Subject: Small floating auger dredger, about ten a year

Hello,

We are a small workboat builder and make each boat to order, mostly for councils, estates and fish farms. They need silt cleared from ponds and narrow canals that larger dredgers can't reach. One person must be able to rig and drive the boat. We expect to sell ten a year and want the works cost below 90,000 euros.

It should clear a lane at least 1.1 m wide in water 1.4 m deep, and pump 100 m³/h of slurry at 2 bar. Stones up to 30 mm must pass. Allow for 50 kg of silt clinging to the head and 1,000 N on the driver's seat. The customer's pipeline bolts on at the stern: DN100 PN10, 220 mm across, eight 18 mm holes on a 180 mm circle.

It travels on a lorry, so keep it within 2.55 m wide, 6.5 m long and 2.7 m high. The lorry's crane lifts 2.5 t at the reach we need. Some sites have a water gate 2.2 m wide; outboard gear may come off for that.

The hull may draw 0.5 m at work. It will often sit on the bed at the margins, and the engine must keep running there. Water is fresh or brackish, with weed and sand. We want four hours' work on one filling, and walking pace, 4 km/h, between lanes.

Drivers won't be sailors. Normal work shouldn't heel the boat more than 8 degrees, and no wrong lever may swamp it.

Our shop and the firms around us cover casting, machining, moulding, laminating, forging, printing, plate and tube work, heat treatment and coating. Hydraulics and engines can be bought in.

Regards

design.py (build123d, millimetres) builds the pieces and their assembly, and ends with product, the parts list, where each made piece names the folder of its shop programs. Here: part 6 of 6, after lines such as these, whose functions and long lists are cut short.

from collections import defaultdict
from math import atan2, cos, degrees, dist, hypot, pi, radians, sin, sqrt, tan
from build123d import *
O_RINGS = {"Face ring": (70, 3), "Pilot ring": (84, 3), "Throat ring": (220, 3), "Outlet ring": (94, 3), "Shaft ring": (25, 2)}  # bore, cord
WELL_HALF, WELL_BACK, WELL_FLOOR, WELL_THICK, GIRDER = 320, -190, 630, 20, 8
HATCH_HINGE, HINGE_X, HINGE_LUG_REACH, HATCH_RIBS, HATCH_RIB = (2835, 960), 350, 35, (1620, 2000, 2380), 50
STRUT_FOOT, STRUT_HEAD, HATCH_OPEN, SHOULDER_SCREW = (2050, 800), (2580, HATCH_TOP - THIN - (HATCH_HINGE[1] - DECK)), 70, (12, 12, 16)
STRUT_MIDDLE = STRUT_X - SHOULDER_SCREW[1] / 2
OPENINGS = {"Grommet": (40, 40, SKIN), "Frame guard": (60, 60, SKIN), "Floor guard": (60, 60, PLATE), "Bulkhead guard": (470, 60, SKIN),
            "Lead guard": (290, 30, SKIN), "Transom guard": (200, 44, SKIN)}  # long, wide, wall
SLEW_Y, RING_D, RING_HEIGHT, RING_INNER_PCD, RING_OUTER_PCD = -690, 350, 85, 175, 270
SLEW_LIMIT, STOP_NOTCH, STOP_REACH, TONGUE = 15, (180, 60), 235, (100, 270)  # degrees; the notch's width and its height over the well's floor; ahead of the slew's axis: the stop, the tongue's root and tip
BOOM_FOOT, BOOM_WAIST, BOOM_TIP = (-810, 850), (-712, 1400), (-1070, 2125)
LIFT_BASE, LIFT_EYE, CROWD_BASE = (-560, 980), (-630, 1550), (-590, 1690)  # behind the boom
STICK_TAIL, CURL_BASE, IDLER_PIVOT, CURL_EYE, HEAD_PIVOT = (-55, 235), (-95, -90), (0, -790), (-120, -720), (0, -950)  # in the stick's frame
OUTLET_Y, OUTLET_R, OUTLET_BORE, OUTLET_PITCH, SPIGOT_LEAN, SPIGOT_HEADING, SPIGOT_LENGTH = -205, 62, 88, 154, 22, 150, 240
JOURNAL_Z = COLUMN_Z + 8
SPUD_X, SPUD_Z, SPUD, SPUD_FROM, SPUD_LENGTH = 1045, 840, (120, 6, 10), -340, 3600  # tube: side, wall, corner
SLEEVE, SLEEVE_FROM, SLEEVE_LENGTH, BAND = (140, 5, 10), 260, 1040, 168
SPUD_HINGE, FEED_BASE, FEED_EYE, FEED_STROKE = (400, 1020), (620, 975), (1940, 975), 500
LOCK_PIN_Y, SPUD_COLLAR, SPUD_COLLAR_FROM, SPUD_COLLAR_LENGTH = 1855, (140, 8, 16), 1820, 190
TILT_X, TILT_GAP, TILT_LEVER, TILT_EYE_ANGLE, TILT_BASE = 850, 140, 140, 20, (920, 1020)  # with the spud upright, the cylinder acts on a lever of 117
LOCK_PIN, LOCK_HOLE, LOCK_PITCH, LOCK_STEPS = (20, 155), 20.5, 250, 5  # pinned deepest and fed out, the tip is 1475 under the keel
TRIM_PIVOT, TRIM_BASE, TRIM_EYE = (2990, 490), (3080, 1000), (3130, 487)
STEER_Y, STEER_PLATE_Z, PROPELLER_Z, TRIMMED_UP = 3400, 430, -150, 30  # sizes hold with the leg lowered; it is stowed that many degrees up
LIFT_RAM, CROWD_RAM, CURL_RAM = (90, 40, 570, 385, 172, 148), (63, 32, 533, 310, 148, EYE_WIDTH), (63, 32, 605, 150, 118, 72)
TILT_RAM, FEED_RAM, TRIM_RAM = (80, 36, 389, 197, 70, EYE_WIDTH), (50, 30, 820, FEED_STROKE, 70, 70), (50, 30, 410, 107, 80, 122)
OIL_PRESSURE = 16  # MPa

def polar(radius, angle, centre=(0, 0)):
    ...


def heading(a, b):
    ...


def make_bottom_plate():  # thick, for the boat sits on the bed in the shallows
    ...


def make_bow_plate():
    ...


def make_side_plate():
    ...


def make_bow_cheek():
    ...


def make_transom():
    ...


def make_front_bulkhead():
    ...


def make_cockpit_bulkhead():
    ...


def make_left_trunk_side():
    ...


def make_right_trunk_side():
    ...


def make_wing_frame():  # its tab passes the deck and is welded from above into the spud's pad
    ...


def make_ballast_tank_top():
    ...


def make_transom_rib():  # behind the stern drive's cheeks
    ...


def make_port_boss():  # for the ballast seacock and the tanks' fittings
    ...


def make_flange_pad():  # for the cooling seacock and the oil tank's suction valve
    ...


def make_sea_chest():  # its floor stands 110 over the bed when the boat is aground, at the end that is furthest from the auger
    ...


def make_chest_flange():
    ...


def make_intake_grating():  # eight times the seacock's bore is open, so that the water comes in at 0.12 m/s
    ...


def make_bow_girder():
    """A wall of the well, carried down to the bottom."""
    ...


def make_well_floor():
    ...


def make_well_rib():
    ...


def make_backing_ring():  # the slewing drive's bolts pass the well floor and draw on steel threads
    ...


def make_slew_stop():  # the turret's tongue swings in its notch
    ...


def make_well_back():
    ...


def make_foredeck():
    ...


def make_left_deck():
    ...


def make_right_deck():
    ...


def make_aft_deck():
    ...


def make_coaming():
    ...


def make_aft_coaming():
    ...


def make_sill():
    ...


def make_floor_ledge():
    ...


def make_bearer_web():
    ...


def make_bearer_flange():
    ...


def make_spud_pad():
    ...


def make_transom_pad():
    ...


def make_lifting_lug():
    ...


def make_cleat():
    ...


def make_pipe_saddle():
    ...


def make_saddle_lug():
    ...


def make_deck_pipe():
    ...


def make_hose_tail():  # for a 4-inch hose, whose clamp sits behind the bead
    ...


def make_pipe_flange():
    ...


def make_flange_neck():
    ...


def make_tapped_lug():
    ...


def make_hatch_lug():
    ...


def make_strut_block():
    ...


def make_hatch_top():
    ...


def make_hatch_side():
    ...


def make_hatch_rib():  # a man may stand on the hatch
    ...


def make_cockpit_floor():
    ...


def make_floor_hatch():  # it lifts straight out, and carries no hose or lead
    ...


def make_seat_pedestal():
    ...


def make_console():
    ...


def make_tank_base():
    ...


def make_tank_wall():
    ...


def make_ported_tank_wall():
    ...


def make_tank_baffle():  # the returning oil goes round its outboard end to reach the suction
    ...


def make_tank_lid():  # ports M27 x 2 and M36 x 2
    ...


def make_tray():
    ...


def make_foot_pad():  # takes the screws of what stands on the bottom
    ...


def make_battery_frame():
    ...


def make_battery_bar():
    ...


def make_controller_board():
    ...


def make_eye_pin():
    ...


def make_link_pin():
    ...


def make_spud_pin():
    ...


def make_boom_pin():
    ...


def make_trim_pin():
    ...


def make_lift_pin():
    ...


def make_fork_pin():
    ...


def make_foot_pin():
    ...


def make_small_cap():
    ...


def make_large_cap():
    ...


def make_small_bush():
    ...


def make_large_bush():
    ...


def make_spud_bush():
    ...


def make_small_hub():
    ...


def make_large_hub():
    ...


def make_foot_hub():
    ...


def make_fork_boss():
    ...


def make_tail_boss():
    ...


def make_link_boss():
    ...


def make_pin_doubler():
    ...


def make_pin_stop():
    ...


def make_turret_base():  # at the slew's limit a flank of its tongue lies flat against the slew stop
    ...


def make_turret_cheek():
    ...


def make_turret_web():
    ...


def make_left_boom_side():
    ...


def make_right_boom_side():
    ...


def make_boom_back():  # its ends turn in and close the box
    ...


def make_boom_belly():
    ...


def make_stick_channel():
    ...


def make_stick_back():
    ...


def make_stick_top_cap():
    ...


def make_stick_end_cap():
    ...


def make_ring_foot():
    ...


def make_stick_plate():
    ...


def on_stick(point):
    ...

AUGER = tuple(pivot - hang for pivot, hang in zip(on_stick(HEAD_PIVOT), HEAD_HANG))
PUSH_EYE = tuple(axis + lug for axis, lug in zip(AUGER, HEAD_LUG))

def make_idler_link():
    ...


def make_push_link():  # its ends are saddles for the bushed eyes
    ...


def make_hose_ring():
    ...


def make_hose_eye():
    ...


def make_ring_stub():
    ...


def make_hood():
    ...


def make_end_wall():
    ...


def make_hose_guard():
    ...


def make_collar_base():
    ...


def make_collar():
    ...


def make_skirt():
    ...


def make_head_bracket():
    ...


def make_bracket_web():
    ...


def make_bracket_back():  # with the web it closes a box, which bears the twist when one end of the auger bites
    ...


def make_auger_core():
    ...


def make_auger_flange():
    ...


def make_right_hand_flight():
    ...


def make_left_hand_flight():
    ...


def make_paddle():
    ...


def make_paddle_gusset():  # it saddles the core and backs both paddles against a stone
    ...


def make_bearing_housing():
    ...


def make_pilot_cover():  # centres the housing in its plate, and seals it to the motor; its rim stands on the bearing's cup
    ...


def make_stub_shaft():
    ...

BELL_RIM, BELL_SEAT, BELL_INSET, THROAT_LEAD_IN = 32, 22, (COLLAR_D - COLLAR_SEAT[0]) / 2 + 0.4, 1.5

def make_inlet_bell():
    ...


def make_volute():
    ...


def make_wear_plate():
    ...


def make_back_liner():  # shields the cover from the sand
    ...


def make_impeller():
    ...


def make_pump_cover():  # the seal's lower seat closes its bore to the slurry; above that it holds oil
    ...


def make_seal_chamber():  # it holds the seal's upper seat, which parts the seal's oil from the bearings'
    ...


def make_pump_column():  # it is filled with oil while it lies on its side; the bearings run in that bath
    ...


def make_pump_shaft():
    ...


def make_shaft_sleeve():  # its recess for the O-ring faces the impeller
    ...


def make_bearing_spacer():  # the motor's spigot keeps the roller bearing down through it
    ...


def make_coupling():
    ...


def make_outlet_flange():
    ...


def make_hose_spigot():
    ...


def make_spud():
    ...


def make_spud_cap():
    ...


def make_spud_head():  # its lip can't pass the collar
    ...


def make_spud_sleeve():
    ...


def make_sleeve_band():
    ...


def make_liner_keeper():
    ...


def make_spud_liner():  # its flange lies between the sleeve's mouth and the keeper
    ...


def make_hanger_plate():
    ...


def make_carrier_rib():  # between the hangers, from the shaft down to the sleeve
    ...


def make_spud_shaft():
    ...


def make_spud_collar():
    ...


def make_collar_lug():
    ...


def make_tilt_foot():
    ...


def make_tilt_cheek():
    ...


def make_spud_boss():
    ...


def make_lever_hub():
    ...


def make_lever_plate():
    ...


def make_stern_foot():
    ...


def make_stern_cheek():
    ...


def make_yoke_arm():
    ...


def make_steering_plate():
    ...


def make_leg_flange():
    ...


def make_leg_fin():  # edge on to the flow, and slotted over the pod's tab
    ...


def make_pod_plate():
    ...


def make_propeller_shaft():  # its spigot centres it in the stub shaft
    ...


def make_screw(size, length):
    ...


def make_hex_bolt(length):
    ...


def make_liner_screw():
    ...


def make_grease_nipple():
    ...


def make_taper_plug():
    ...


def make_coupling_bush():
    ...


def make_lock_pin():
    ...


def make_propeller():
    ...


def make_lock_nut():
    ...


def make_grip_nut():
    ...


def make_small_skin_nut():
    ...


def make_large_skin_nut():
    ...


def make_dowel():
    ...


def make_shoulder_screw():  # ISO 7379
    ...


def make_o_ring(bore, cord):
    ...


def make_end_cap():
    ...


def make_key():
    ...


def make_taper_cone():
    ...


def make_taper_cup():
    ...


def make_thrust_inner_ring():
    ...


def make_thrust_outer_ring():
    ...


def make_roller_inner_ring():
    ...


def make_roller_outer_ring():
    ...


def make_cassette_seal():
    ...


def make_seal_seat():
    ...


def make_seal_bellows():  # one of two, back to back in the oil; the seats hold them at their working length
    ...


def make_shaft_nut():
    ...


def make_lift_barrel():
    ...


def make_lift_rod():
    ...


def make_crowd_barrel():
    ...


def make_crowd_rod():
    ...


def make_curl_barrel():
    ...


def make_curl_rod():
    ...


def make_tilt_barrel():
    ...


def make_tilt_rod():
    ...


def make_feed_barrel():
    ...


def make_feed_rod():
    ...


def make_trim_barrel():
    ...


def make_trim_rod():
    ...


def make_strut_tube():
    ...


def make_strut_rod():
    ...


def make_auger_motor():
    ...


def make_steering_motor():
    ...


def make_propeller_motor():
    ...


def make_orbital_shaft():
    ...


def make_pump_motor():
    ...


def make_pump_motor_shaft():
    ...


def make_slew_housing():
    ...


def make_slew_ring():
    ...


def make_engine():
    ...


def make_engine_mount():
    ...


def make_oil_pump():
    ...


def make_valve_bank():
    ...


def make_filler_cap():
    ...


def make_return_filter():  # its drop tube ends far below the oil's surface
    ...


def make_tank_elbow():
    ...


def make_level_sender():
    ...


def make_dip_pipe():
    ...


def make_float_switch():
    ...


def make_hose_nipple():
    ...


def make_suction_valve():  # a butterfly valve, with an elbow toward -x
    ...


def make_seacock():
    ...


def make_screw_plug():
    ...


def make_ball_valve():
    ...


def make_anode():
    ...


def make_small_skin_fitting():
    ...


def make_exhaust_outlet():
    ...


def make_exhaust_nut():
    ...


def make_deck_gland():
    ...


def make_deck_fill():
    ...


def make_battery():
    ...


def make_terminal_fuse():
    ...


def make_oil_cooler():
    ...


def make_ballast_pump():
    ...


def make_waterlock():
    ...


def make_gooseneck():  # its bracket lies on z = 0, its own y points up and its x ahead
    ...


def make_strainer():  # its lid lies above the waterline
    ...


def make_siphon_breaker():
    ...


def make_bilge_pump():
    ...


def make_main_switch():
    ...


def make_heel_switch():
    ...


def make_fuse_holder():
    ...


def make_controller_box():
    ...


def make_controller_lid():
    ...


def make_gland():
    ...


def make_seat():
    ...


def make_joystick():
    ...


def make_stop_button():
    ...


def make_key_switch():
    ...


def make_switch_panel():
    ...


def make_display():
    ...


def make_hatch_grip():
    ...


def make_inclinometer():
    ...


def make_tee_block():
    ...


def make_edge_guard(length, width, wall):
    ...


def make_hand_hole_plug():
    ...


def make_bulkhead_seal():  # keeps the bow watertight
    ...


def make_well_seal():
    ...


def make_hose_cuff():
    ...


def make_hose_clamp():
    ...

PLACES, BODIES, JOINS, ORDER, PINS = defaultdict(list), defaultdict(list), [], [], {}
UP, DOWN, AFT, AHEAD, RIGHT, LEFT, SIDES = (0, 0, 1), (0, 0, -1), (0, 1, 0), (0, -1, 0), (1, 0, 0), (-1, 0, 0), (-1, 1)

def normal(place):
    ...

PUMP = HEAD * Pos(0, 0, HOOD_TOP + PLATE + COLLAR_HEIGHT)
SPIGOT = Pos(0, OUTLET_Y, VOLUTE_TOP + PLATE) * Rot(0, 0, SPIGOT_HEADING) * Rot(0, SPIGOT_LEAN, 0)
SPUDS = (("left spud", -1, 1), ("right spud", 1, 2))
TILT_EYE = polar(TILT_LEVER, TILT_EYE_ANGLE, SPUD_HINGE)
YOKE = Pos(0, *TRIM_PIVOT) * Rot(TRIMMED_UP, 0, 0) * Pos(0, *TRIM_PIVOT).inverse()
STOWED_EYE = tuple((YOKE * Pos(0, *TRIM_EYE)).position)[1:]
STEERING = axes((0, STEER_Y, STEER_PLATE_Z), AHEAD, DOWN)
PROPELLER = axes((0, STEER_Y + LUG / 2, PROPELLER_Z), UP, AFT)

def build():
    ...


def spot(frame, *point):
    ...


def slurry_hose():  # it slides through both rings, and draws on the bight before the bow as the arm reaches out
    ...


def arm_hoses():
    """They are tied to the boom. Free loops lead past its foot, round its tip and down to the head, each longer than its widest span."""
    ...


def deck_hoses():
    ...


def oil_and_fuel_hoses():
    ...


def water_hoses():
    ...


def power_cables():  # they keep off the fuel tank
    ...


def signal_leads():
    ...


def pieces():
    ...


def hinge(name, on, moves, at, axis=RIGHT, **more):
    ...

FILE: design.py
def slide(name, on, moves, at, axis, **more):
    return hinge(name, on, moves, at, axis, **more) | {"type": "slide"}


def ram_joints(name, on, base, eye, x=0, barrel="barrel"):
    way = Vector(0, eye[0] - base[0], eye[1] - base[1]).normalized()
    return [hinge(name + " swing", on, f"{name} {barrel}", (x, *base)),
            slide(name + " stroke", f"{name} {barrel}", name + " rod", (x, *base), way)]


def loop(first, second, at, x=0):
    return {"between": [first, second], "at": [x, *at], "axis": list(RIGHT)}


RANGES = {"boom": [0, 90], "stick": [-85, 0], "head": [-10, 60], "tilt": [0, 90], "trim": [-TRIMMED_UP, 45 - TRIMMED_UP]}  # each cylinder's stroke ends just beyond
PIN_DRAWN = LOCK_PIN[1] - SPUD_COLLAR[1] + 1
REACHING = {"stick": -75}  # the head is swung clear of the bow before the other axes of the arm move


def joints():
    return [
        hinge("slew", "hull", "turret", (0, SLEW_Y, WELL_FLOOR + RING_HEIGHT / 2), UP, range=[-SLEW_LIMIT, SLEW_LIMIT], after=REACHING),
        hinge("boom", "turret", "boom", (0, *BOOM_FOOT), range=RANGES["boom"], after=REACHING),
        hinge("stick", "boom", "stick", (0, *BOOM_TIP), range=RANGES["stick"]),
        hinge("head", "stick", "head", (0, *on_stick(HEAD_PIVOT)), range=RANGES["head"], after=REACHING),
        hinge("auger", "head", "auger", (0, *AUGER)),
        hinge("impeller", "head", "impeller", (PUMP * Pos(0, 0, JOURNAL_Z)).position, UP),
        hinge("idler", "stick", "idler", (0, *on_stick(IDLER_PIVOT))),
        hinge("push link", "idler", "push link", (0, *on_stick(CURL_EYE))),
        *ram_joints("lift", "turret", LIFT_BASE, LIFT_EYE), *ram_joints("crowd", "boom", CROWD_BASE, on_stick(STICK_TAIL)),
        *ram_joints("curl", "stick", on_stick(CURL_BASE), on_stick(CURL_EYE)),
        *(joint for name, side, n in SPUDS for joint in (
            hinge(name + " tilt", "hull", name + " carrier", (side * TILT_X, *SPUD_HINGE), range=RANGES["tilt"]),
            slide(name + " feed", name + " carrier", name + " collar", (side * SPUD_X, SLEEVE_FROM, SPUD_Z), AHEAD, range=[0, FEED_STROKE]),
            slide(name + " pin", name + " collar", name + " pin", (side * SPUD_X, LOCK_PIN_Y, SPUD_Z), (side, 0, 0), range=[0, PIN_DRAWN], comes_out=True),
            slide(name + " depth", name + " collar", name, (side * SPUD_X, LOCK_PIN_Y, SPUD_Z), AHEAD, range=[0, LOCK_STEPS * LOCK_PITCH], comes_out=True,
                  after={name + " pin": PIN_DRAWN}, holds_by=[f"Lock pin-{n}", f"Spud-{n}"]),
            *ram_joints(name + " tilt", "hull", TILT_BASE, TILT_EYE, side * TILT_X),
            *ram_joints(name + " feed", name + " carrier", FEED_BASE, FEED_EYE, side * SPUD_X))),
        hinge("trim", "hull", "yoke", (0, *TRIM_PIVOT), range=RANGES["trim"]), *ram_joints("trim", "hull", TRIM_BASE, STOWED_EYE),
        hinge("steering", "yoke", "leg", (YOKE * STEERING).position, normal(YOKE), range=[-45, 45]),
        hinge("propeller", "leg", "propeller", (YOKE * PROPELLER).position, normal(YOKE * PROPELLER)),
        hinge("hatch", "hull", "hatch", (0, *HATCH_HINGE), LEFT, range=[0, HATCH_OPEN], holds_by=["Strut tube-1", "Strut rod-1"]),  # the gas spring holds it open, and its weight shut
        *ram_joints("strut", "hull", STRUT_FOOT, STRUT_HEAD, STRUT_MIDDLE, "tube"),
    ]


def shortest_lever(pivot, base, eye, angles):
    """The least distance in m from a pivot to the line of its cylinder, which is found at an end of the range."""
    eyes = [polar(dist(pivot, eye), heading(pivot, eye) + angle, pivot) for angle in angles]
    return min(abs(dist(base, pivot) * sin(radians(heading(base, pivot) - heading(base, at)))) for at in eyes) / 1000


def ram_drive(joint, kind, sizes, lever, speed, n=1):
    """What a cylinder gives when it pulls at its shortest lever; it holds a quarter more before its counterbalance valve opens."""
    rated = round(OIL_PRESSURE * pi / 4 * (sizes[0] ** 2 - sizes[1] ** 2) * lever, -2)
    return {"joint": joint, "by": [f"{kind} barrel-{n}", f"{kind} rod-{n}"], "rated": rated, "peak": 1.25 * rated, "speed": speed,
            "brake": True}  # the counterbalance valves lock the oil in


def motor_drive(joint, motor, rated, speed):
    return {"joint": joint, "by": [f"{motor}-1", f"{motor} shaft-1"], "rated": rated, "peak": round(1.1 * rated), "speed": speed}


def drives():
    return [
        {"joint": "slew", "by": ["Slew housing-1", "Slew ring-1"], "rated": 4000, "peak": 4600, "speed": 12, "brake": True},  # its worm locks itself
        ram_drive("boom", "Lift", LIFT_RAM, shortest_lever(BOOM_FOOT, LIFT_BASE, LIFT_EYE, RANGES["boom"]), 10),
        ram_drive("stick", "Crowd", CROWD_RAM, shortest_lever(BOOM_TIP, CROWD_BASE, on_stick(STICK_TAIL), RANGES["stick"]), 12),
        ram_drive("head", "Curl", CURL_RAM, 0.085, 10),  # the linkage's least stroke in m a radian
        motor_drive("auger", "Auger motor", 800, 720),  # both motors together, one at each end
        motor_drive("impeller", "Pump motor", 95, 12000),
        *(drive for name, side, n in SPUDS for drive in (
            ram_drive(name + " tilt", "Tilt", TILT_RAM, shortest_lever(SPUD_HINGE, TILT_BASE, TILT_EYE, RANGES["tilt"]), 10, n),
            ram_drive(name + " feed", "Feed", FEED_RAM, 1, 80, n))),
        ram_drive("trim", "Trim", TRIM_RAM, shortest_lever(TRIM_PIVOT, TRIM_BASE, STOWED_EYE, RANGES["trim"]), 10),
        motor_drive("steering", "Steering motor", 400, 60), motor_drive("propeller", "Propeller motor", 95, 7200),
    ]


def both_spuds(**moves):
    return {f"{name} {joint}": value for name, side, n in SPUDS for joint, value in moves.items()}


if __name__ == "__main__":
    build()
    assembly = Compound(children=[
        *(PLACES["Bottom plate"] * make_bottom_plate()),  # Bottom plate
        *(PLACES["Bow plate"] * make_bow_plate()),  # Bow plate
        *(PLACES["Front bulkhead"] * make_front_bulkhead()),  # Front bulkhead
        *(PLACES["Left trunk side"] * make_left_trunk_side()),  # Left trunk side
        *(PLACES["Right trunk side"] * make_right_trunk_side()),  # Right trunk side
        *(PLACES["Cockpit bulkhead"] * make_cockpit_bulkhead()),  # Cockpit bulkhead
        *(PLACES["Transom"] * make_transom()),  # Transom
        *(PLACES["Bearer web"] * make_bearer_web()),  # Bearer web
        *(PLACES["Bearer flange"] * make_bearer_flange()),  # Bearer flange
        *(PLACES["Port boss"] * make_port_boss()),  # Port boss
        *(PLACES["Strut block"] * make_strut_block()),  # Strut block
        *(PLACES["Floor ledge"] * make_floor_ledge()),  # Floor ledge
        *(PLACES["Transom rib"] * make_transom_rib()),  # Transom rib
        *(PLACES["Anode"] * make_anode()),  # Anode
        *(PLACES["Wing frame"] * make_wing_frame()),  # Wing frame
        *(PLACES["Ballast tank top"] * make_ballast_tank_top()),  # Ballast tank top
        *(PLACES["Foot pad"] * make_foot_pad()),  # Foot pad
        *(PLACES["Bow girder"] * make_bow_girder()),  # Bow girder
        *(PLACES["Side plate"] * make_side_plate()),  # Side plate
        *(PLACES["Well floor"] * make_well_floor()),  # Well floor
        *(PLACES["Well rib"] * make_well_rib()),  # Well rib
        *(PLACES["Backing ring"] * make_backing_ring()),  # Backing ring
        *(PLACES["Well back"] * make_well_back()),  # Well back
        *(PLACES["Slew stop"] * make_slew_stop()),  # Slew stop
        *(PLACES["Foredeck"] * make_foredeck()),  # Foredeck
        *(PLACES["Bow cheek"] * make_bow_cheek()),  # Bow cheek
        *(PLACES["Left deck"] * make_left_deck()),  # Left deck
        *(PLACES["Right deck"] * make_right_deck()),  # Right deck
        *(PLACES["Aft deck"] * make_aft_deck()),  # Aft deck
        *(PLACES["Coaming"] * make_coaming()),  # Coaming
        *(PLACES["Aft coaming"] * make_aft_coaming()),  # Aft coaming
        *(PLACES["Sill"] * make_sill()),  # Sill
        *(PLACES["Transom pad"] * make_transom_pad()),  # Transom pad
        *(PLACES["Spud pad"] * make_spud_pad()),  # Spud pad
        *(PLACES["Lifting lug"] * make_lifting_lug()),  # Lifting lug
        *(PLACES["Cleat"] * make_cleat()),  # Cleat
        *(PLACES["Tapped lug"] * make_tapped_lug()),  # Tapped lug
        *(PLACES["Pipe saddle"] * make_pipe_saddle()),  # Pipe saddle
        *(PLACES["Deck pipe"] * make_deck_pipe()),  # Deck pipe
        *(PLACES["Hose tail"] * make_hose_tail()),  # Hose tail
        *(PLACES["Flange neck"] * make_flange_neck()),  # Flange neck
        *(PLACES["Pipe flange"] * make_pipe_flange()),  # Pipe flange
        *(PLACES["Bulkhead seal"] * make_bulkhead_seal()),  # Bulkhead seal
        *(PLACES["Well seal"] * make_well_seal()),  # Well seal
        *(PLACES["Hand hole plug"] * make_hand_hole_plug()),  # Hand hole plug
        *(PLACES["Screw plug"] * make_screw_plug()),  # Screw plug
        *(PLACES["Seacock"] * make_seacock()),  # Seacock
        *(PLACES["Ballast valve"] * make_ball_valve()),  # Ballast valve
        *(PLACES["Float switch"] * make_float_switch()),  # Float switch
        *(PLACES["Hose nipple"] * make_hose_nipple()),  # Hose nipple
        *(PLACES["Hose cuff"] * make_hose_cuff()),  # Hose cuff
        *(PLACES["Hose clamp"] * make_hose_clamp()),  # Hose clamp
        *(PLACES["Cockpit floor"] * make_cockpit_floor()),  # Cockpit floor
        *(PLACES["Exhaust outlet"] * make_exhaust_outlet()),  # Exhaust outlet
        *(PLACES["Large skin nut"] * make_large_skin_nut()),  # Large skin nut
        *(PLACES["Small skin fitting"] * make_small_skin_fitting()),  # Small skin fitting
        *(PLACES["Small skin nut"] * make_small_skin_nut()),  # Small skin nut
        *(PLACES["Valve bank"] * make_valve_bank()),  # Valve bank
        *(PLACES["Lock nut"] * make_lock_nut()),  # Lock nut
        *(PLACES["Main switch"] * make_main_switch()),  # Main switch
        *(PLACES["Fuse holder"] * make_fuse_holder()),  # Fuse holder
        *(PLACES["Display"] * make_display()),  # Display
        *(PLACES["Strainer"] * make_strainer()),  # Strainer
        *(PLACES["Siphon breaker"] * make_siphon_breaker()),  # Siphon breaker
        *(PLACES["Deck fill"] * make_deck_fill()),  # Deck fill
        *(PLACES["Inclinometer"] * make_inclinometer()),  # Inclinometer
        *(PLACES["Controller box"] * make_controller_box()),  # Controller box
        *(PLACES["Gland"] * make_gland()),  # Gland
        *(PLACES["Controller board"] * make_controller_board()),  # Controller board
        *(PLACES["Controller lid"] * make_controller_lid()),  # Controller lid
        *(PLACES["Tank base"] * make_tank_base()),  # Tank base
        *(PLACES["Tank wall"] * make_tank_wall()),  # Tank wall
        *(PLACES["Tank lid"] * make_tank_lid()),  # Tank lid
        *(PLACES["Dip pipe"] * make_dip_pipe()),  # Dip pipe
        *(PLACES["Level sender"] * make_level_sender()),  # Level sender
        *(PLACES["Filler cap"] * make_filler_cap()),  # Filler cap
        *(PLACES["Tank elbow"] * make_tank_elbow()),  # Tank elbow
        *(PLACES["Oil switch"] * make_level_sender()),  # Oil switch
        *(PLACES["Tank baffle"] * make_tank_baffle()),  # Tank baffle
        *(PLACES["Suction valve"] * make_suction_valve()),  # Suction valve
        *(PLACES["Tray"] * make_tray()),  # Tray
        *(PLACES["Ported tank wall"] * make_ported_tank_wall()),  # Ported tank wall
        *(PLACES["Flange pad"] * make_flange_pad()),  # Flange pad
        *(PLACES["Sea chest"] * make_sea_chest()),  # Sea chest
        *(PLACES["Chest flange"] * make_chest_flange()),  # Chest flange
        *(PLACES["Intake grating"] * make_intake_grating()),  # Intake grating
        *(PLACES["Deck gland"] * make_deck_gland()),  # Deck gland
        *(PLACES["Saddle lug"] * make_saddle_lug()),  # Saddle lug
        *(PLACES["Ring foot"] * make_ring_foot()),  # Ring foot
        *(PLACES["Carrier rib"] * make_carrier_rib()),  # Carrier rib
        *(PLACES["Exhaust nut"] * make_exhaust_nut()),  # Exhaust nut
        *(PLACES["Gooseneck"] * make_gooseneck()),  # Gooseneck
        *(PLACES["Heel switch"] * make_heel_switch()),  # Heel switch
        *(PLACES["Floor hatch"] * make_floor_hatch()),  # Floor hatch
        *(PLACES["Paddle gusset"] * make_paddle_gusset()),  # Paddle gusset
        *(PLACES["Seal chamber"] * make_seal_chamber()),  # Seal chamber
        *(PLACES["Return filter"] * make_return_filter()),  # Return filter
        *(PLACES["Battery frame"] * make_battery_frame()),  # Battery frame
        *(PLACES["Battery"] * make_battery()),  # Battery
        *(PLACES["Terminal fuse"] * make_terminal_fuse()),  # Terminal fuse
        *(PLACES["Battery bar"] * make_battery_bar()),  # Battery bar
        *(PLACES["Oil cooler"] * make_oil_cooler()),  # Oil cooler
        *(PLACES["Bilge pump"] * make_bilge_pump()),  # Bilge pump
        *(PLACES["Ballast pump"] * make_ballast_pump()),  # Ballast pump
        *(PLACES["Waterlock"] * make_waterlock()),  # Waterlock
        *(PLACES["Engine mount"] * make_engine_mount()),  # Engine mount
        *(PLACES["Engine"] * make_engine()),  # Engine
        *(PLACES["Oil pump"] * make_oil_pump()),  # Oil pump
        *(PLACES["Seat pedestal"] * make_seat_pedestal()),  # Seat pedestal
        *(PLACES["Seat"] * make_seat()),  # Seat
        *(PLACES["Console"] * make_console()),  # Console
        *(PLACES["Key switch"] * make_key_switch()),  # Key switch
        *(PLACES["Joystick"] * make_joystick()),  # Joystick
        *(PLACES["Switch panel"] * make_switch_panel()),  # Switch panel
        *(PLACES["Stop button"] * make_stop_button()),  # Stop button
        *(PLACES["Hatch top"] * make_hatch_top()),  # Hatch top
        *(PLACES["Hatch rib"] * make_hatch_rib()),  # Hatch rib
        *(PLACES["Hatch side"] * make_hatch_side()),  # Hatch side
        *(PLACES["Hatch lug"] * make_hatch_lug()),  # Hatch lug
        *(PLACES["Hatch grip"] * make_hatch_grip()),  # Hatch grip
        *(PLACES["Grip nut"] * make_grip_nut()),  # Grip nut
        *(PLACES["Strut tube"] * make_strut_tube()),  # Strut tube
        *(PLACES["Strut rod"] * make_strut_rod()),  # Strut rod
        *(PLACES["Shoulder screw"] * make_shoulder_screw()),  # Shoulder screw
        *(PLACES["Slew housing"] * make_slew_housing()),  # Slew housing
        *(PLACES["Slew ring"] * make_slew_ring()),  # Slew ring
        *(PLACES["Turret base"] * make_turret_base()),  # Turret base
        *(PLACES["Turret cheek"] * make_turret_cheek()),  # Turret cheek
        *(PLACES["Turret web"] * make_turret_web()),  # Turret web
        *(PLACES["Fork boss"] * make_fork_boss()),  # Fork boss
        *(PLACES["Left boom side"] * make_left_boom_side()),  # Left boom side
        *(PLACES["Boom back"] * make_boom_back()),  # Boom back
        *(PLACES["Boom belly"] * make_boom_belly()),  # Boom belly
        *(PLACES["Right boom side"] * make_right_boom_side()),  # Right boom side
        *(PLACES["Foot hub"] * make_foot_hub()),  # Foot hub
        *(PLACES["Pin doubler"] * make_pin_doubler()),  # Pin doubler
        *(PLACES["Pin stop"] * make_pin_stop()),  # Pin stop
        *(PLACES["Grease nipple"] * make_grease_nipple()),  # Grease nipple
        *(PLACES["Ring stub"] * make_ring_stub()),  # Ring stub
        *(PLACES["Hose ring"] * make_hose_ring()),  # Hose ring
        *(PLACES["Hose eye"] * make_hose_eye()),  # Hose eye
        *(PLACES["Large bush"] * make_large_bush()),  # Large bush
        *(PLACES["Foot pin"] * make_foot_pin()),  # Foot pin
        *(PLACES["Large cap"] * make_large_cap()),  # Large cap
        *(PLACES["Lift barrel"] * make_lift_barrel()),  # Lift barrel
        *(PLACES["Lift rod"] * make_lift_rod()),  # Lift rod
        *(PLACES["Lift pin"] * make_lift_pin()),  # Lift pin
        *(PLACES["Small cap"] * make_small_cap()),  # Small cap
        *(PLACES["Boom pin"] * make_boom_pin()),  # Boom pin
        *(PLACES["Stick channel"] * make_stick_channel()),  # Stick channel
        *(PLACES["Stick back"] * make_stick_back()),  # Stick back
        *(PLACES["Stick top cap"] * make_stick_top_cap()),  # Stick top cap
        *(PLACES["Stick end cap"] * make_stick_end_cap()),  # Stick end cap
        *(PLACES["Stick plate"] * make_stick_plate()),  # Stick plate
        *(PLACES["Large hub"] * make_large_hub()),  # Large hub
        *(PLACES["Small hub"] * make_small_hub()),  # Small hub
        *(PLACES["Tail boss"] * make_tail_boss()),  # Tail boss
        *(PLACES["Small bush"] * make_small_bush()),  # Small bush
        *(PLACES["Fork pin"] * make_fork_pin()),  # Fork pin
        *(PLACES["Crowd barrel"] * make_crowd_barrel()),  # Crowd barrel
        *(PLACES["Crowd rod"] * make_crowd_rod()),  # Crowd rod
        *(PLACES["Link pin"] * make_link_pin()),  # Link pin
        *(PLACES["Hood"] * make_hood()),  # Hood
        *(PLACES["End wall"] * make_end_wall()),  # End wall
        *(PLACES["Hose guard"] * make_hose_guard()),  # Hose guard
        *(PLACES["Head bracket"] * make_head_bracket()),  # Head bracket
        *(PLACES["Bracket web"] * make_bracket_web()),  # Bracket web
        *(PLACES["Bracket back"] * make_bracket_back()),  # Bracket back
        *(PLACES["Skirt"] * make_skirt()),  # Skirt
        *(PLACES["Collar base"] * make_collar_base()),  # Collar base
        *(PLACES["Collar"] * make_collar()),  # Collar
        *(PLACES["Tee block"] * make_tee_block()),  # Tee block
        *(PLACES["Auger core"] * make_auger_core()),  # Auger core
        *(PLACES["Paddle"] * make_paddle()),  # Paddle
        *(PLACES["Left hand flight"] * make_left_hand_flight()),  # Left hand flight
        *(PLACES["Right hand flight"] * make_right_hand_flight()),  # Right hand flight
        *(PLACES["Auger flange"] * make_auger_flange()),  # Auger flange
        *(PLACES["Coupling bush"] * make_coupling_bush()),  # Coupling bush
        *(PLACES["Bearing housing"] * make_bearing_housing()),  # Bearing housing
        *(PLACES["Taper cup"] * make_taper_cup()),  # Taper cup
        *(PLACES["Taper cone"] * make_taper_cone()),  # Taper cone
        *(PLACES["Cassette seal"] * make_cassette_seal()),  # Cassette seal
        *(PLACES["Stub shaft"] * make_stub_shaft()),  # Stub shaft
        *(PLACES["Shaft nut"] * make_shaft_nut()),  # Shaft nut
        *(PLACES["End cap"] * make_end_cap()),  # End cap
        *(PLACES["Pilot cover"] * make_pilot_cover()),  # Pilot cover
        *(PLACES["Auger motor"] * make_auger_motor()),  # Auger motor
        *(PLACES["Auger motor shaft"] * make_orbital_shaft()),  # Auger motor shaft
        *(PLACES["Coupling bolt"] * make_hex_bolt(40)),  # Coupling bolt
        *(PLACES["Flange bolt"] * make_hex_bolt(25)),  # Flange bolt
        *(PLACES["Pump column"] * make_pump_column()),  # Pump column
        *(PLACES["Pump shaft"] * make_pump_shaft()),  # Pump shaft
        *(PLACES["Thrust outer ring"] * make_thrust_outer_ring()),  # Thrust outer ring
        *(PLACES["Thrust inner ring"] * make_thrust_inner_ring()),  # Thrust inner ring
        *(PLACES["Roller outer ring"] * make_roller_outer_ring()),  # Roller outer ring
        *(PLACES["Roller inner ring"] * make_roller_inner_ring()),  # Roller inner ring
        *(PLACES["Shaft sleeve"] * make_shaft_sleeve()),  # Shaft sleeve
        *(PLACES["Pump cover"] * make_pump_cover()),  # Pump cover
        *(PLACES["Back liner"] * make_back_liner()),  # Back liner
        *(PLACES["Liner screw"] * make_liner_screw()),  # Liner screw
        *(PLACES["Seal seat"] * make_seal_seat()),  # Seal seat
        *(PLACES["Seal bellows"] * make_seal_bellows()),  # Seal bellows

        *(PLACES["Taper plug"] * make_taper_plug()),  # Taper plug
        *(PLACES["Key"] * make_key()),  # Key
        *(PLACES["Impeller"] * make_impeller()),  # Impeller
        *(PLACES["Bearing spacer"] * make_bearing_spacer()),  # Bearing spacer
        *(PLACES["Coupling"] * make_coupling()),  # Coupling
        *(PLACES["Pump motor"] * make_pump_motor()),  # Pump motor
        *(PLACES["Pump motor shaft"] * make_pump_motor_shaft()),  # Pump motor shaft
        *(PLACES["Volute"] * make_volute()),  # Volute
        *(PLACES["Inlet bell"] * make_inlet_bell()),  # Inlet bell
        *(PLACES["Wear plate"] * make_wear_plate()),  # Wear plate
        *(PLACES["Outlet flange"] * make_outlet_flange()),  # Outlet flange
        *(PLACES["Hose spigot"] * make_hose_spigot()),  # Hose spigot
        *(PLACES["Push link"] * make_push_link()),  # Push link
        *(PLACES["Link boss"] * make_link_boss()),  # Link boss
        *(PLACES["Curl barrel"] * make_curl_barrel()),  # Curl barrel
        *(PLACES["Curl rod"] * make_curl_rod()),  # Curl rod
        *(PLACES["Idler link"] * make_idler_link()),  # Idler link
        *(PLACES["Tilt foot"] * make_tilt_foot()),  # Tilt foot
        *(PLACES["Tilt cheek"] * make_tilt_cheek()),  # Tilt cheek
        *(PLACES["Spud boss"] * make_spud_boss()),  # Spud boss
        *(PLACES["Spud bush"] * make_spud_bush()),  # Spud bush
        *(PLACES["Lever hub"] * make_lever_hub()),  # Lever hub
        *(PLACES["Lever plate"] * make_lever_plate()),  # Lever plate
        *(PLACES["Tilt barrel"] * make_tilt_barrel()),  # Tilt barrel
        *(PLACES["Tilt rod"] * make_tilt_rod()),  # Tilt rod
        *(PLACES["Spud pin"] * make_spud_pin()),  # Spud pin
        *(PLACES["Eye pin"] * make_eye_pin()),  # Eye pin
        *(PLACES["Spud sleeve"] * make_spud_sleeve()),  # Spud sleeve
        *(PLACES["Sleeve band"] * make_sleeve_band()),  # Sleeve band
        *(PLACES["Hanger plate"] * make_hanger_plate()),  # Hanger plate
        *(PLACES["Spud shaft"] * make_spud_shaft()),  # Spud shaft
        *(PLACES["Spud liner"] * make_spud_liner()),  # Spud liner
        *(PLACES["Spud"] * make_spud()),  # Spud
        *(PLACES["Spud cap"] * make_spud_cap()),  # Spud cap
        *(PLACES["Spud head"] * make_spud_head()),  # Spud head
        *(PLACES["Liner keeper"] * make_liner_keeper()),  # Liner keeper
        *(PLACES["Lock pin"] * make_lock_pin()),  # Lock pin
        *(PLACES["Spud collar"] * make_spud_collar()),  # Spud collar
        *(PLACES["Collar lug"] * make_collar_lug()),  # Collar lug
        *(PLACES["Feed barrel"] * make_feed_barrel()),  # Feed barrel
        *(PLACES["Feed rod"] * make_feed_rod()),  # Feed rod
        *(PLACES["Dowel"] * make_dowel()),  # Dowel
        *(PLACES["Stern foot"] * make_stern_foot()),  # Stern foot
        *(PLACES["Stern cheek"] * make_stern_cheek()),  # Stern cheek
        *(PLACES["Steering plate"] * make_steering_plate()),  # Steering plate
        *(PLACES["Yoke arm"] * make_yoke_arm()),  # Yoke arm
        *(PLACES["Steering motor"] * make_steering_motor()),  # Steering motor
        *(PLACES["Steering motor shaft"] * make_orbital_shaft()),  # Steering motor shaft
        *(PLACES["Leg flange"] * make_leg_flange()),  # Leg flange
        *(PLACES["Leg fin"] * make_leg_fin()),  # Leg fin
        *(PLACES["Pod plate"] * make_pod_plate()),  # Pod plate
        *(PLACES["Propeller motor"] * make_propeller_motor()),  # Propeller motor
        *(PLACES["Propeller motor shaft"] * make_orbital_shaft()),  # Propeller motor shaft
        *(PLACES["Propeller shaft"] * make_propeller_shaft()),  # Propeller shaft
        *(PLACES["Propeller"] * make_propeller()),  # Propeller
        *(PLACES["Trim barrel"] * make_trim_barrel()),  # Trim barrel
        *(PLACES["Trim rod"] * make_trim_rod()),  # Trim rod
        *(PLACES["Trim pin"] * make_trim_pin()),  # Trim pin
        *(PLACES["Bulkhead guard"] * make_edge_guard(*OPENINGS["Bulkhead guard"])),  # Bulkhead guard
        *(PLACES["Lead guard"] * make_edge_guard(*OPENINGS["Lead guard"])),  # Lead guard
        *(PLACES["Transom guard"] * make_edge_guard(*OPENINGS["Transom guard"])),  # Transom guard
        *(PLACES["Frame guard"] * make_edge_guard(*OPENINGS["Frame guard"])),  # Frame guard
        *(PLACES["Grommet"] * make_edge_guard(*OPENINGS["Grommet"])),  # Grommet
        *(PLACES["Floor guard"] * make_edge_guard(*OPENINGS["Floor guard"])),  # Floor guard
        *(PLACES["Screw M6x16"] * make_screw(6, 16)),  # Screw M6x16
        *(PLACES["Screw M10x35"] * make_screw(10, 35)),  # Screw M10x35
        *(PLACES["Screw M5x12"] * make_screw(5, 12)),  # Screw M5x12
        *(PLACES["Screw M3x8"] * make_screw(3, 8)),  # Screw M3x8
        *(PLACES["Screw M4x12"] * make_screw(4, 12)),  # Screw M4x12
        *(PLACES["Screw M10x20"] * make_screw(10, 20)),  # Screw M10x20
        *(PLACES["Screw M10x25"] * make_screw(10, 25)),  # Screw M10x25
        *(PLACES["Screw M8x200"] * make_screw(8, 200)),  # Screw M8x200
        *(PLACES["Screw M8x16"] * make_screw(8, 16)),  # Screw M8x16
        *(PLACES["Screw M12x35"] * make_screw(12, 35)),  # Screw M12x35
        *(PLACES["Slew bolt"] * make_screw(12, 100)),  # Slew bolt
        *(PLACES["Turret bolt"] * make_screw(12, 40)),  # Turret bolt
        *(PLACES["Screw M5x16"] * make_screw(5, 16)),  # Screw M5x16
        *(PLACES["Screw M5x40"] * make_screw(5, 40)),  # Screw M5x40
        *(PLACES["Pilot ring"] * make_o_ring(*O_RINGS["Pilot ring"])),  # Pilot ring
        *(PLACES["Face ring"] * make_o_ring(*O_RINGS["Face ring"])),  # Face ring
        *(PLACES["Screw M10x30"] * make_screw(10, 30)),  # Screw M10x30
        *(PLACES["Screw M12x25"] * make_screw(12, 25)),  # Screw M12x25
        *(PLACES["Screw M12x30"] * make_screw(12, 30)),  # Screw M12x30
        *(PLACES["Shaft ring"] * make_o_ring(*O_RINGS["Shaft ring"])),  # Shaft ring
        *(PLACES["Throat ring"] * make_o_ring(*O_RINGS["Throat ring"])),  # Throat ring
        *(PLACES["Screw M6x30"] * make_screw(6, 30)),  # Screw M6x30
        *(PLACES["Screw M8x20"] * make_screw(8, 20)),  # Screw M8x20
        *(PLACES["Screw M8x25"] * make_screw(8, 25)),  # Screw M8x25
        *(PLACES["Screw M8x50"] * make_screw(8, 50)),  # Screw M8x50
        *(PLACES["Outlet ring"] * make_o_ring(*O_RINGS["Outlet ring"])),  # Outlet ring
        *(PLACES["Screw M6x20"] * make_screw(6, 20)),  # Screw M6x20
    ])

    product = {
        "name": "Floating auger dredger",
        "yearly": 10,
        "pieces": {name: piece for name, piece in pieces().items() if name in PLACES},
        "bodies": dict(BODIES),
        "joins": JOINS,
        "joints": joints(),
        "loops": [loop("lift rod", "boom", LIFT_EYE), loop("crowd rod", "stick", on_stick(STICK_TAIL)), loop("push link", "head", PUSH_EYE),
                  loop("curl rod", "idler", on_stick(CURL_EYE)),
                  *(loop(name + " tilt rod", name + " carrier", TILT_EYE, side * TILT_X) for name, side, n in SPUDS),
                  *(loop(name + " feed rod", name + " collar", FEED_EYE, side * SPUD_X) for name, side, n in SPUDS),
                  loop("trim rod", "yoke", STOWED_EYE), loop("strut rod", "hatch", STRUT_HEAD, STRUT_MIDDLE)],
        "stops": [{"joint": "hatch", "at": 0, "between": ["Hatch side-1", "Coaming-1"]},
                  *({"joint": "slew", "at": side * SLEW_LIMIT, "between": ["Turret base-1", "Slew stop-1"]} for side in SIDES),
                  {"joint": "hatch", "at": HATCH_OPEN, "between": ["Strut rod-1", "Strut tube-1"]},
                  *({"joint": name + " feed", "at": at, "between": [f"Feed rod-{n}", f"Feed barrel-{n}"]} for name, side, n in SPUDS
                  for at in (0, FEED_STROKE)),
                  *({"joint": name + " depth", "at": LOCK_STEPS * LOCK_PITCH, "between": [f"Spud head-{n}", f"Spud collar-{n}"]} for name, side, n in SPUDS)],
        "drives": drives(),
        "tools": [{"on": "Hood-1", "at": [0, *AUGER], "payload_kg": 50}],
        # It is craned in dry, and then both wing tanks are pumped full: 1020 litres without a free surface, 3.3 t in all, 450 of draught.
        # It cuts lanes straight ahead with stick and boom, which trim the boat and don't heel it; the slew only shifts the lane, by 15 degrees at most on the bed, where it heels 5 to 7.
        #   The controller frees the arm only while both float switches are wet. At 8 degrees of heel it stops each move of slew, boom, stick, spud feeds and spud tilts that adds to it.
        #   At 12 degrees the heel switch takes the supply from the valve bank, whatever the controller does; its button is held down to right the boat.
        #   Without both, and with the spuds off the bed, the arm at full reach heels it about 8 degrees at the slew stop; at 45 degrees of slew it would be 25, and the coaming floods at 36.
        "balances": True,
        "digs": [*BODIES["auger"], *BODIES["head"], *BODIES["left spud"], *BODIES["right spud"]],
        # Oil: one half of the tandem pump feeds the slurry pump (63 l/min, 250 bar) or the propeller (63 l/min, 150 bar), the other the auger (51 l/min) and the rest (15 l/min) at 180 bar.
        #   That is 46 kW of oil and 54 of the engine's 55 kW; about 20 kW come back as heat to the 25 kW cooler. Each half has its load signal from the valve bank.
        #   The bank's 13 sections feed slew, lift, crowd, curl, auger, slurry pump, two spud tilts, two spud feeds, trim, steering and propeller by two hoses each.
        # Raw water: grating, sea chest, seacock, strainer, oil cooler, engine, siphon breaker, exhaust elbow, waterlock, gooseneck.
        # 12 V starter rail: battery 85 Ah with a 250 A fuse on its post, alternator 60 A, main switch 300 A, 50 mm2 cables to the starter and the engine block.
        # 12 V pump rails: two bilge pumps of 3 A on a 10 A fuse that stays live with the main switch off; ballast pump 15 A on a switched 20 A fuse; 2 x 2.5 mm2 each.
        # 12 V control rail: switched 15 A fuse, plug J1 of the controller board, 2 x 2.5 mm2. The board's 5 V rail (0.1 A) feeds its processor and CAN transceiver.
        #   J2 key switch (on, start). J3 engine: fuel solenoid 1 A, starter relay 0.3 A, and CAN for its speed, oil pressure and coolant and exhaust temperatures, which stop it.
        #   J4 valve bank, and through it the heel and steering sensors and those in the curl, tilt, feed and trim cylinders: CAN, and 12 V 6 A at most.
        #   The heel switch lies in the supply of the bank's actuators.
        #   J5 slew encoder, boom and stick inclinometers: CAN and 12 V 0.2 A. J6 fuel level, oil switch, and both float switches in series.
        #   J7 stop button: it lies in the supply of the valve bank and the fuel solenoid, so all spools centre and the engine stops.
        #   J8 display and controls: CAN and 12 V 0.5 A. The four joysticks work slew, boom, stick, head, steering, propeller and both spud feeds;
        #   the left panel both spud tilts, trim and the engine's speed; the right one auger and slurry pump with their speeds, and the buzzer.
        "cables": slurry_hose() + arm_hoses() + deck_hoses() + oil_and_fuel_hoses() + water_hoses() + power_cables() + signal_leads(),
        "order": ORDER,
        "show": [
            {"move": {**both_spuds(pin=PIN_DRAWN), "stick": -40, "head": 35, "trim": -TRIMMED_UP}, "seconds": 0.7},
            {"move": {**both_spuds(depth=4 * LOCK_PITCH), "stick": -55, "head": 50, "steering": 30, "propeller": 540}, "seconds": 0.7},
            {"move": {**both_spuds(pin=0), "steering": 0, "propeller": 720}, "seconds": 0.3},
            {"move": {**both_spuds(tilt=90), "boom": 25, "stick": -75, "head": 45}, "seconds": 1},
            {"move": {**both_spuds(feed=FEED_STROKE), "boom": 70, "stick": -60, "head": -10, "slew": -12, "auger": -360, "impeller": -720}, "seconds": 1},
            {"move": {"boom": 72, "stick": -84, "head": 12, "auger": -1080, "impeller": -2160}, "seconds": 0.9, "steady": True},
            {"move": {"boom": 70, "stick": -60, "head": -10, "slew": 15, "auger": -1440, "impeller": -2880}, "seconds": 0.6},
            {"move": {"boom": 72, "stick": -84, "head": 12, "auger": -2160, "impeller": -4320}, "seconds": 0.9, "steady": True},
            {"move": {**both_spuds(feed=0), "slew": 0, "boom": 10, "stick": -45, "head": 35, "auger": -2520, "impeller": -5040}, "seconds": 0.9},
        ],
        "carries": [{"on": ["Seat-1"], "newtons": 1000}],
        "spec": {"grams": 2040000, "volts": 12,
                 "flows": [{"of": "water", "bar": 2, "in": list(spot(PUMP, 0, 0, BELL_SEAT + 10)),
                            "out": list(spot(PUMP * SPIGOT, 0, 0, SPIGOT_LENGTH - 10)), "bore": 50}]},
    }
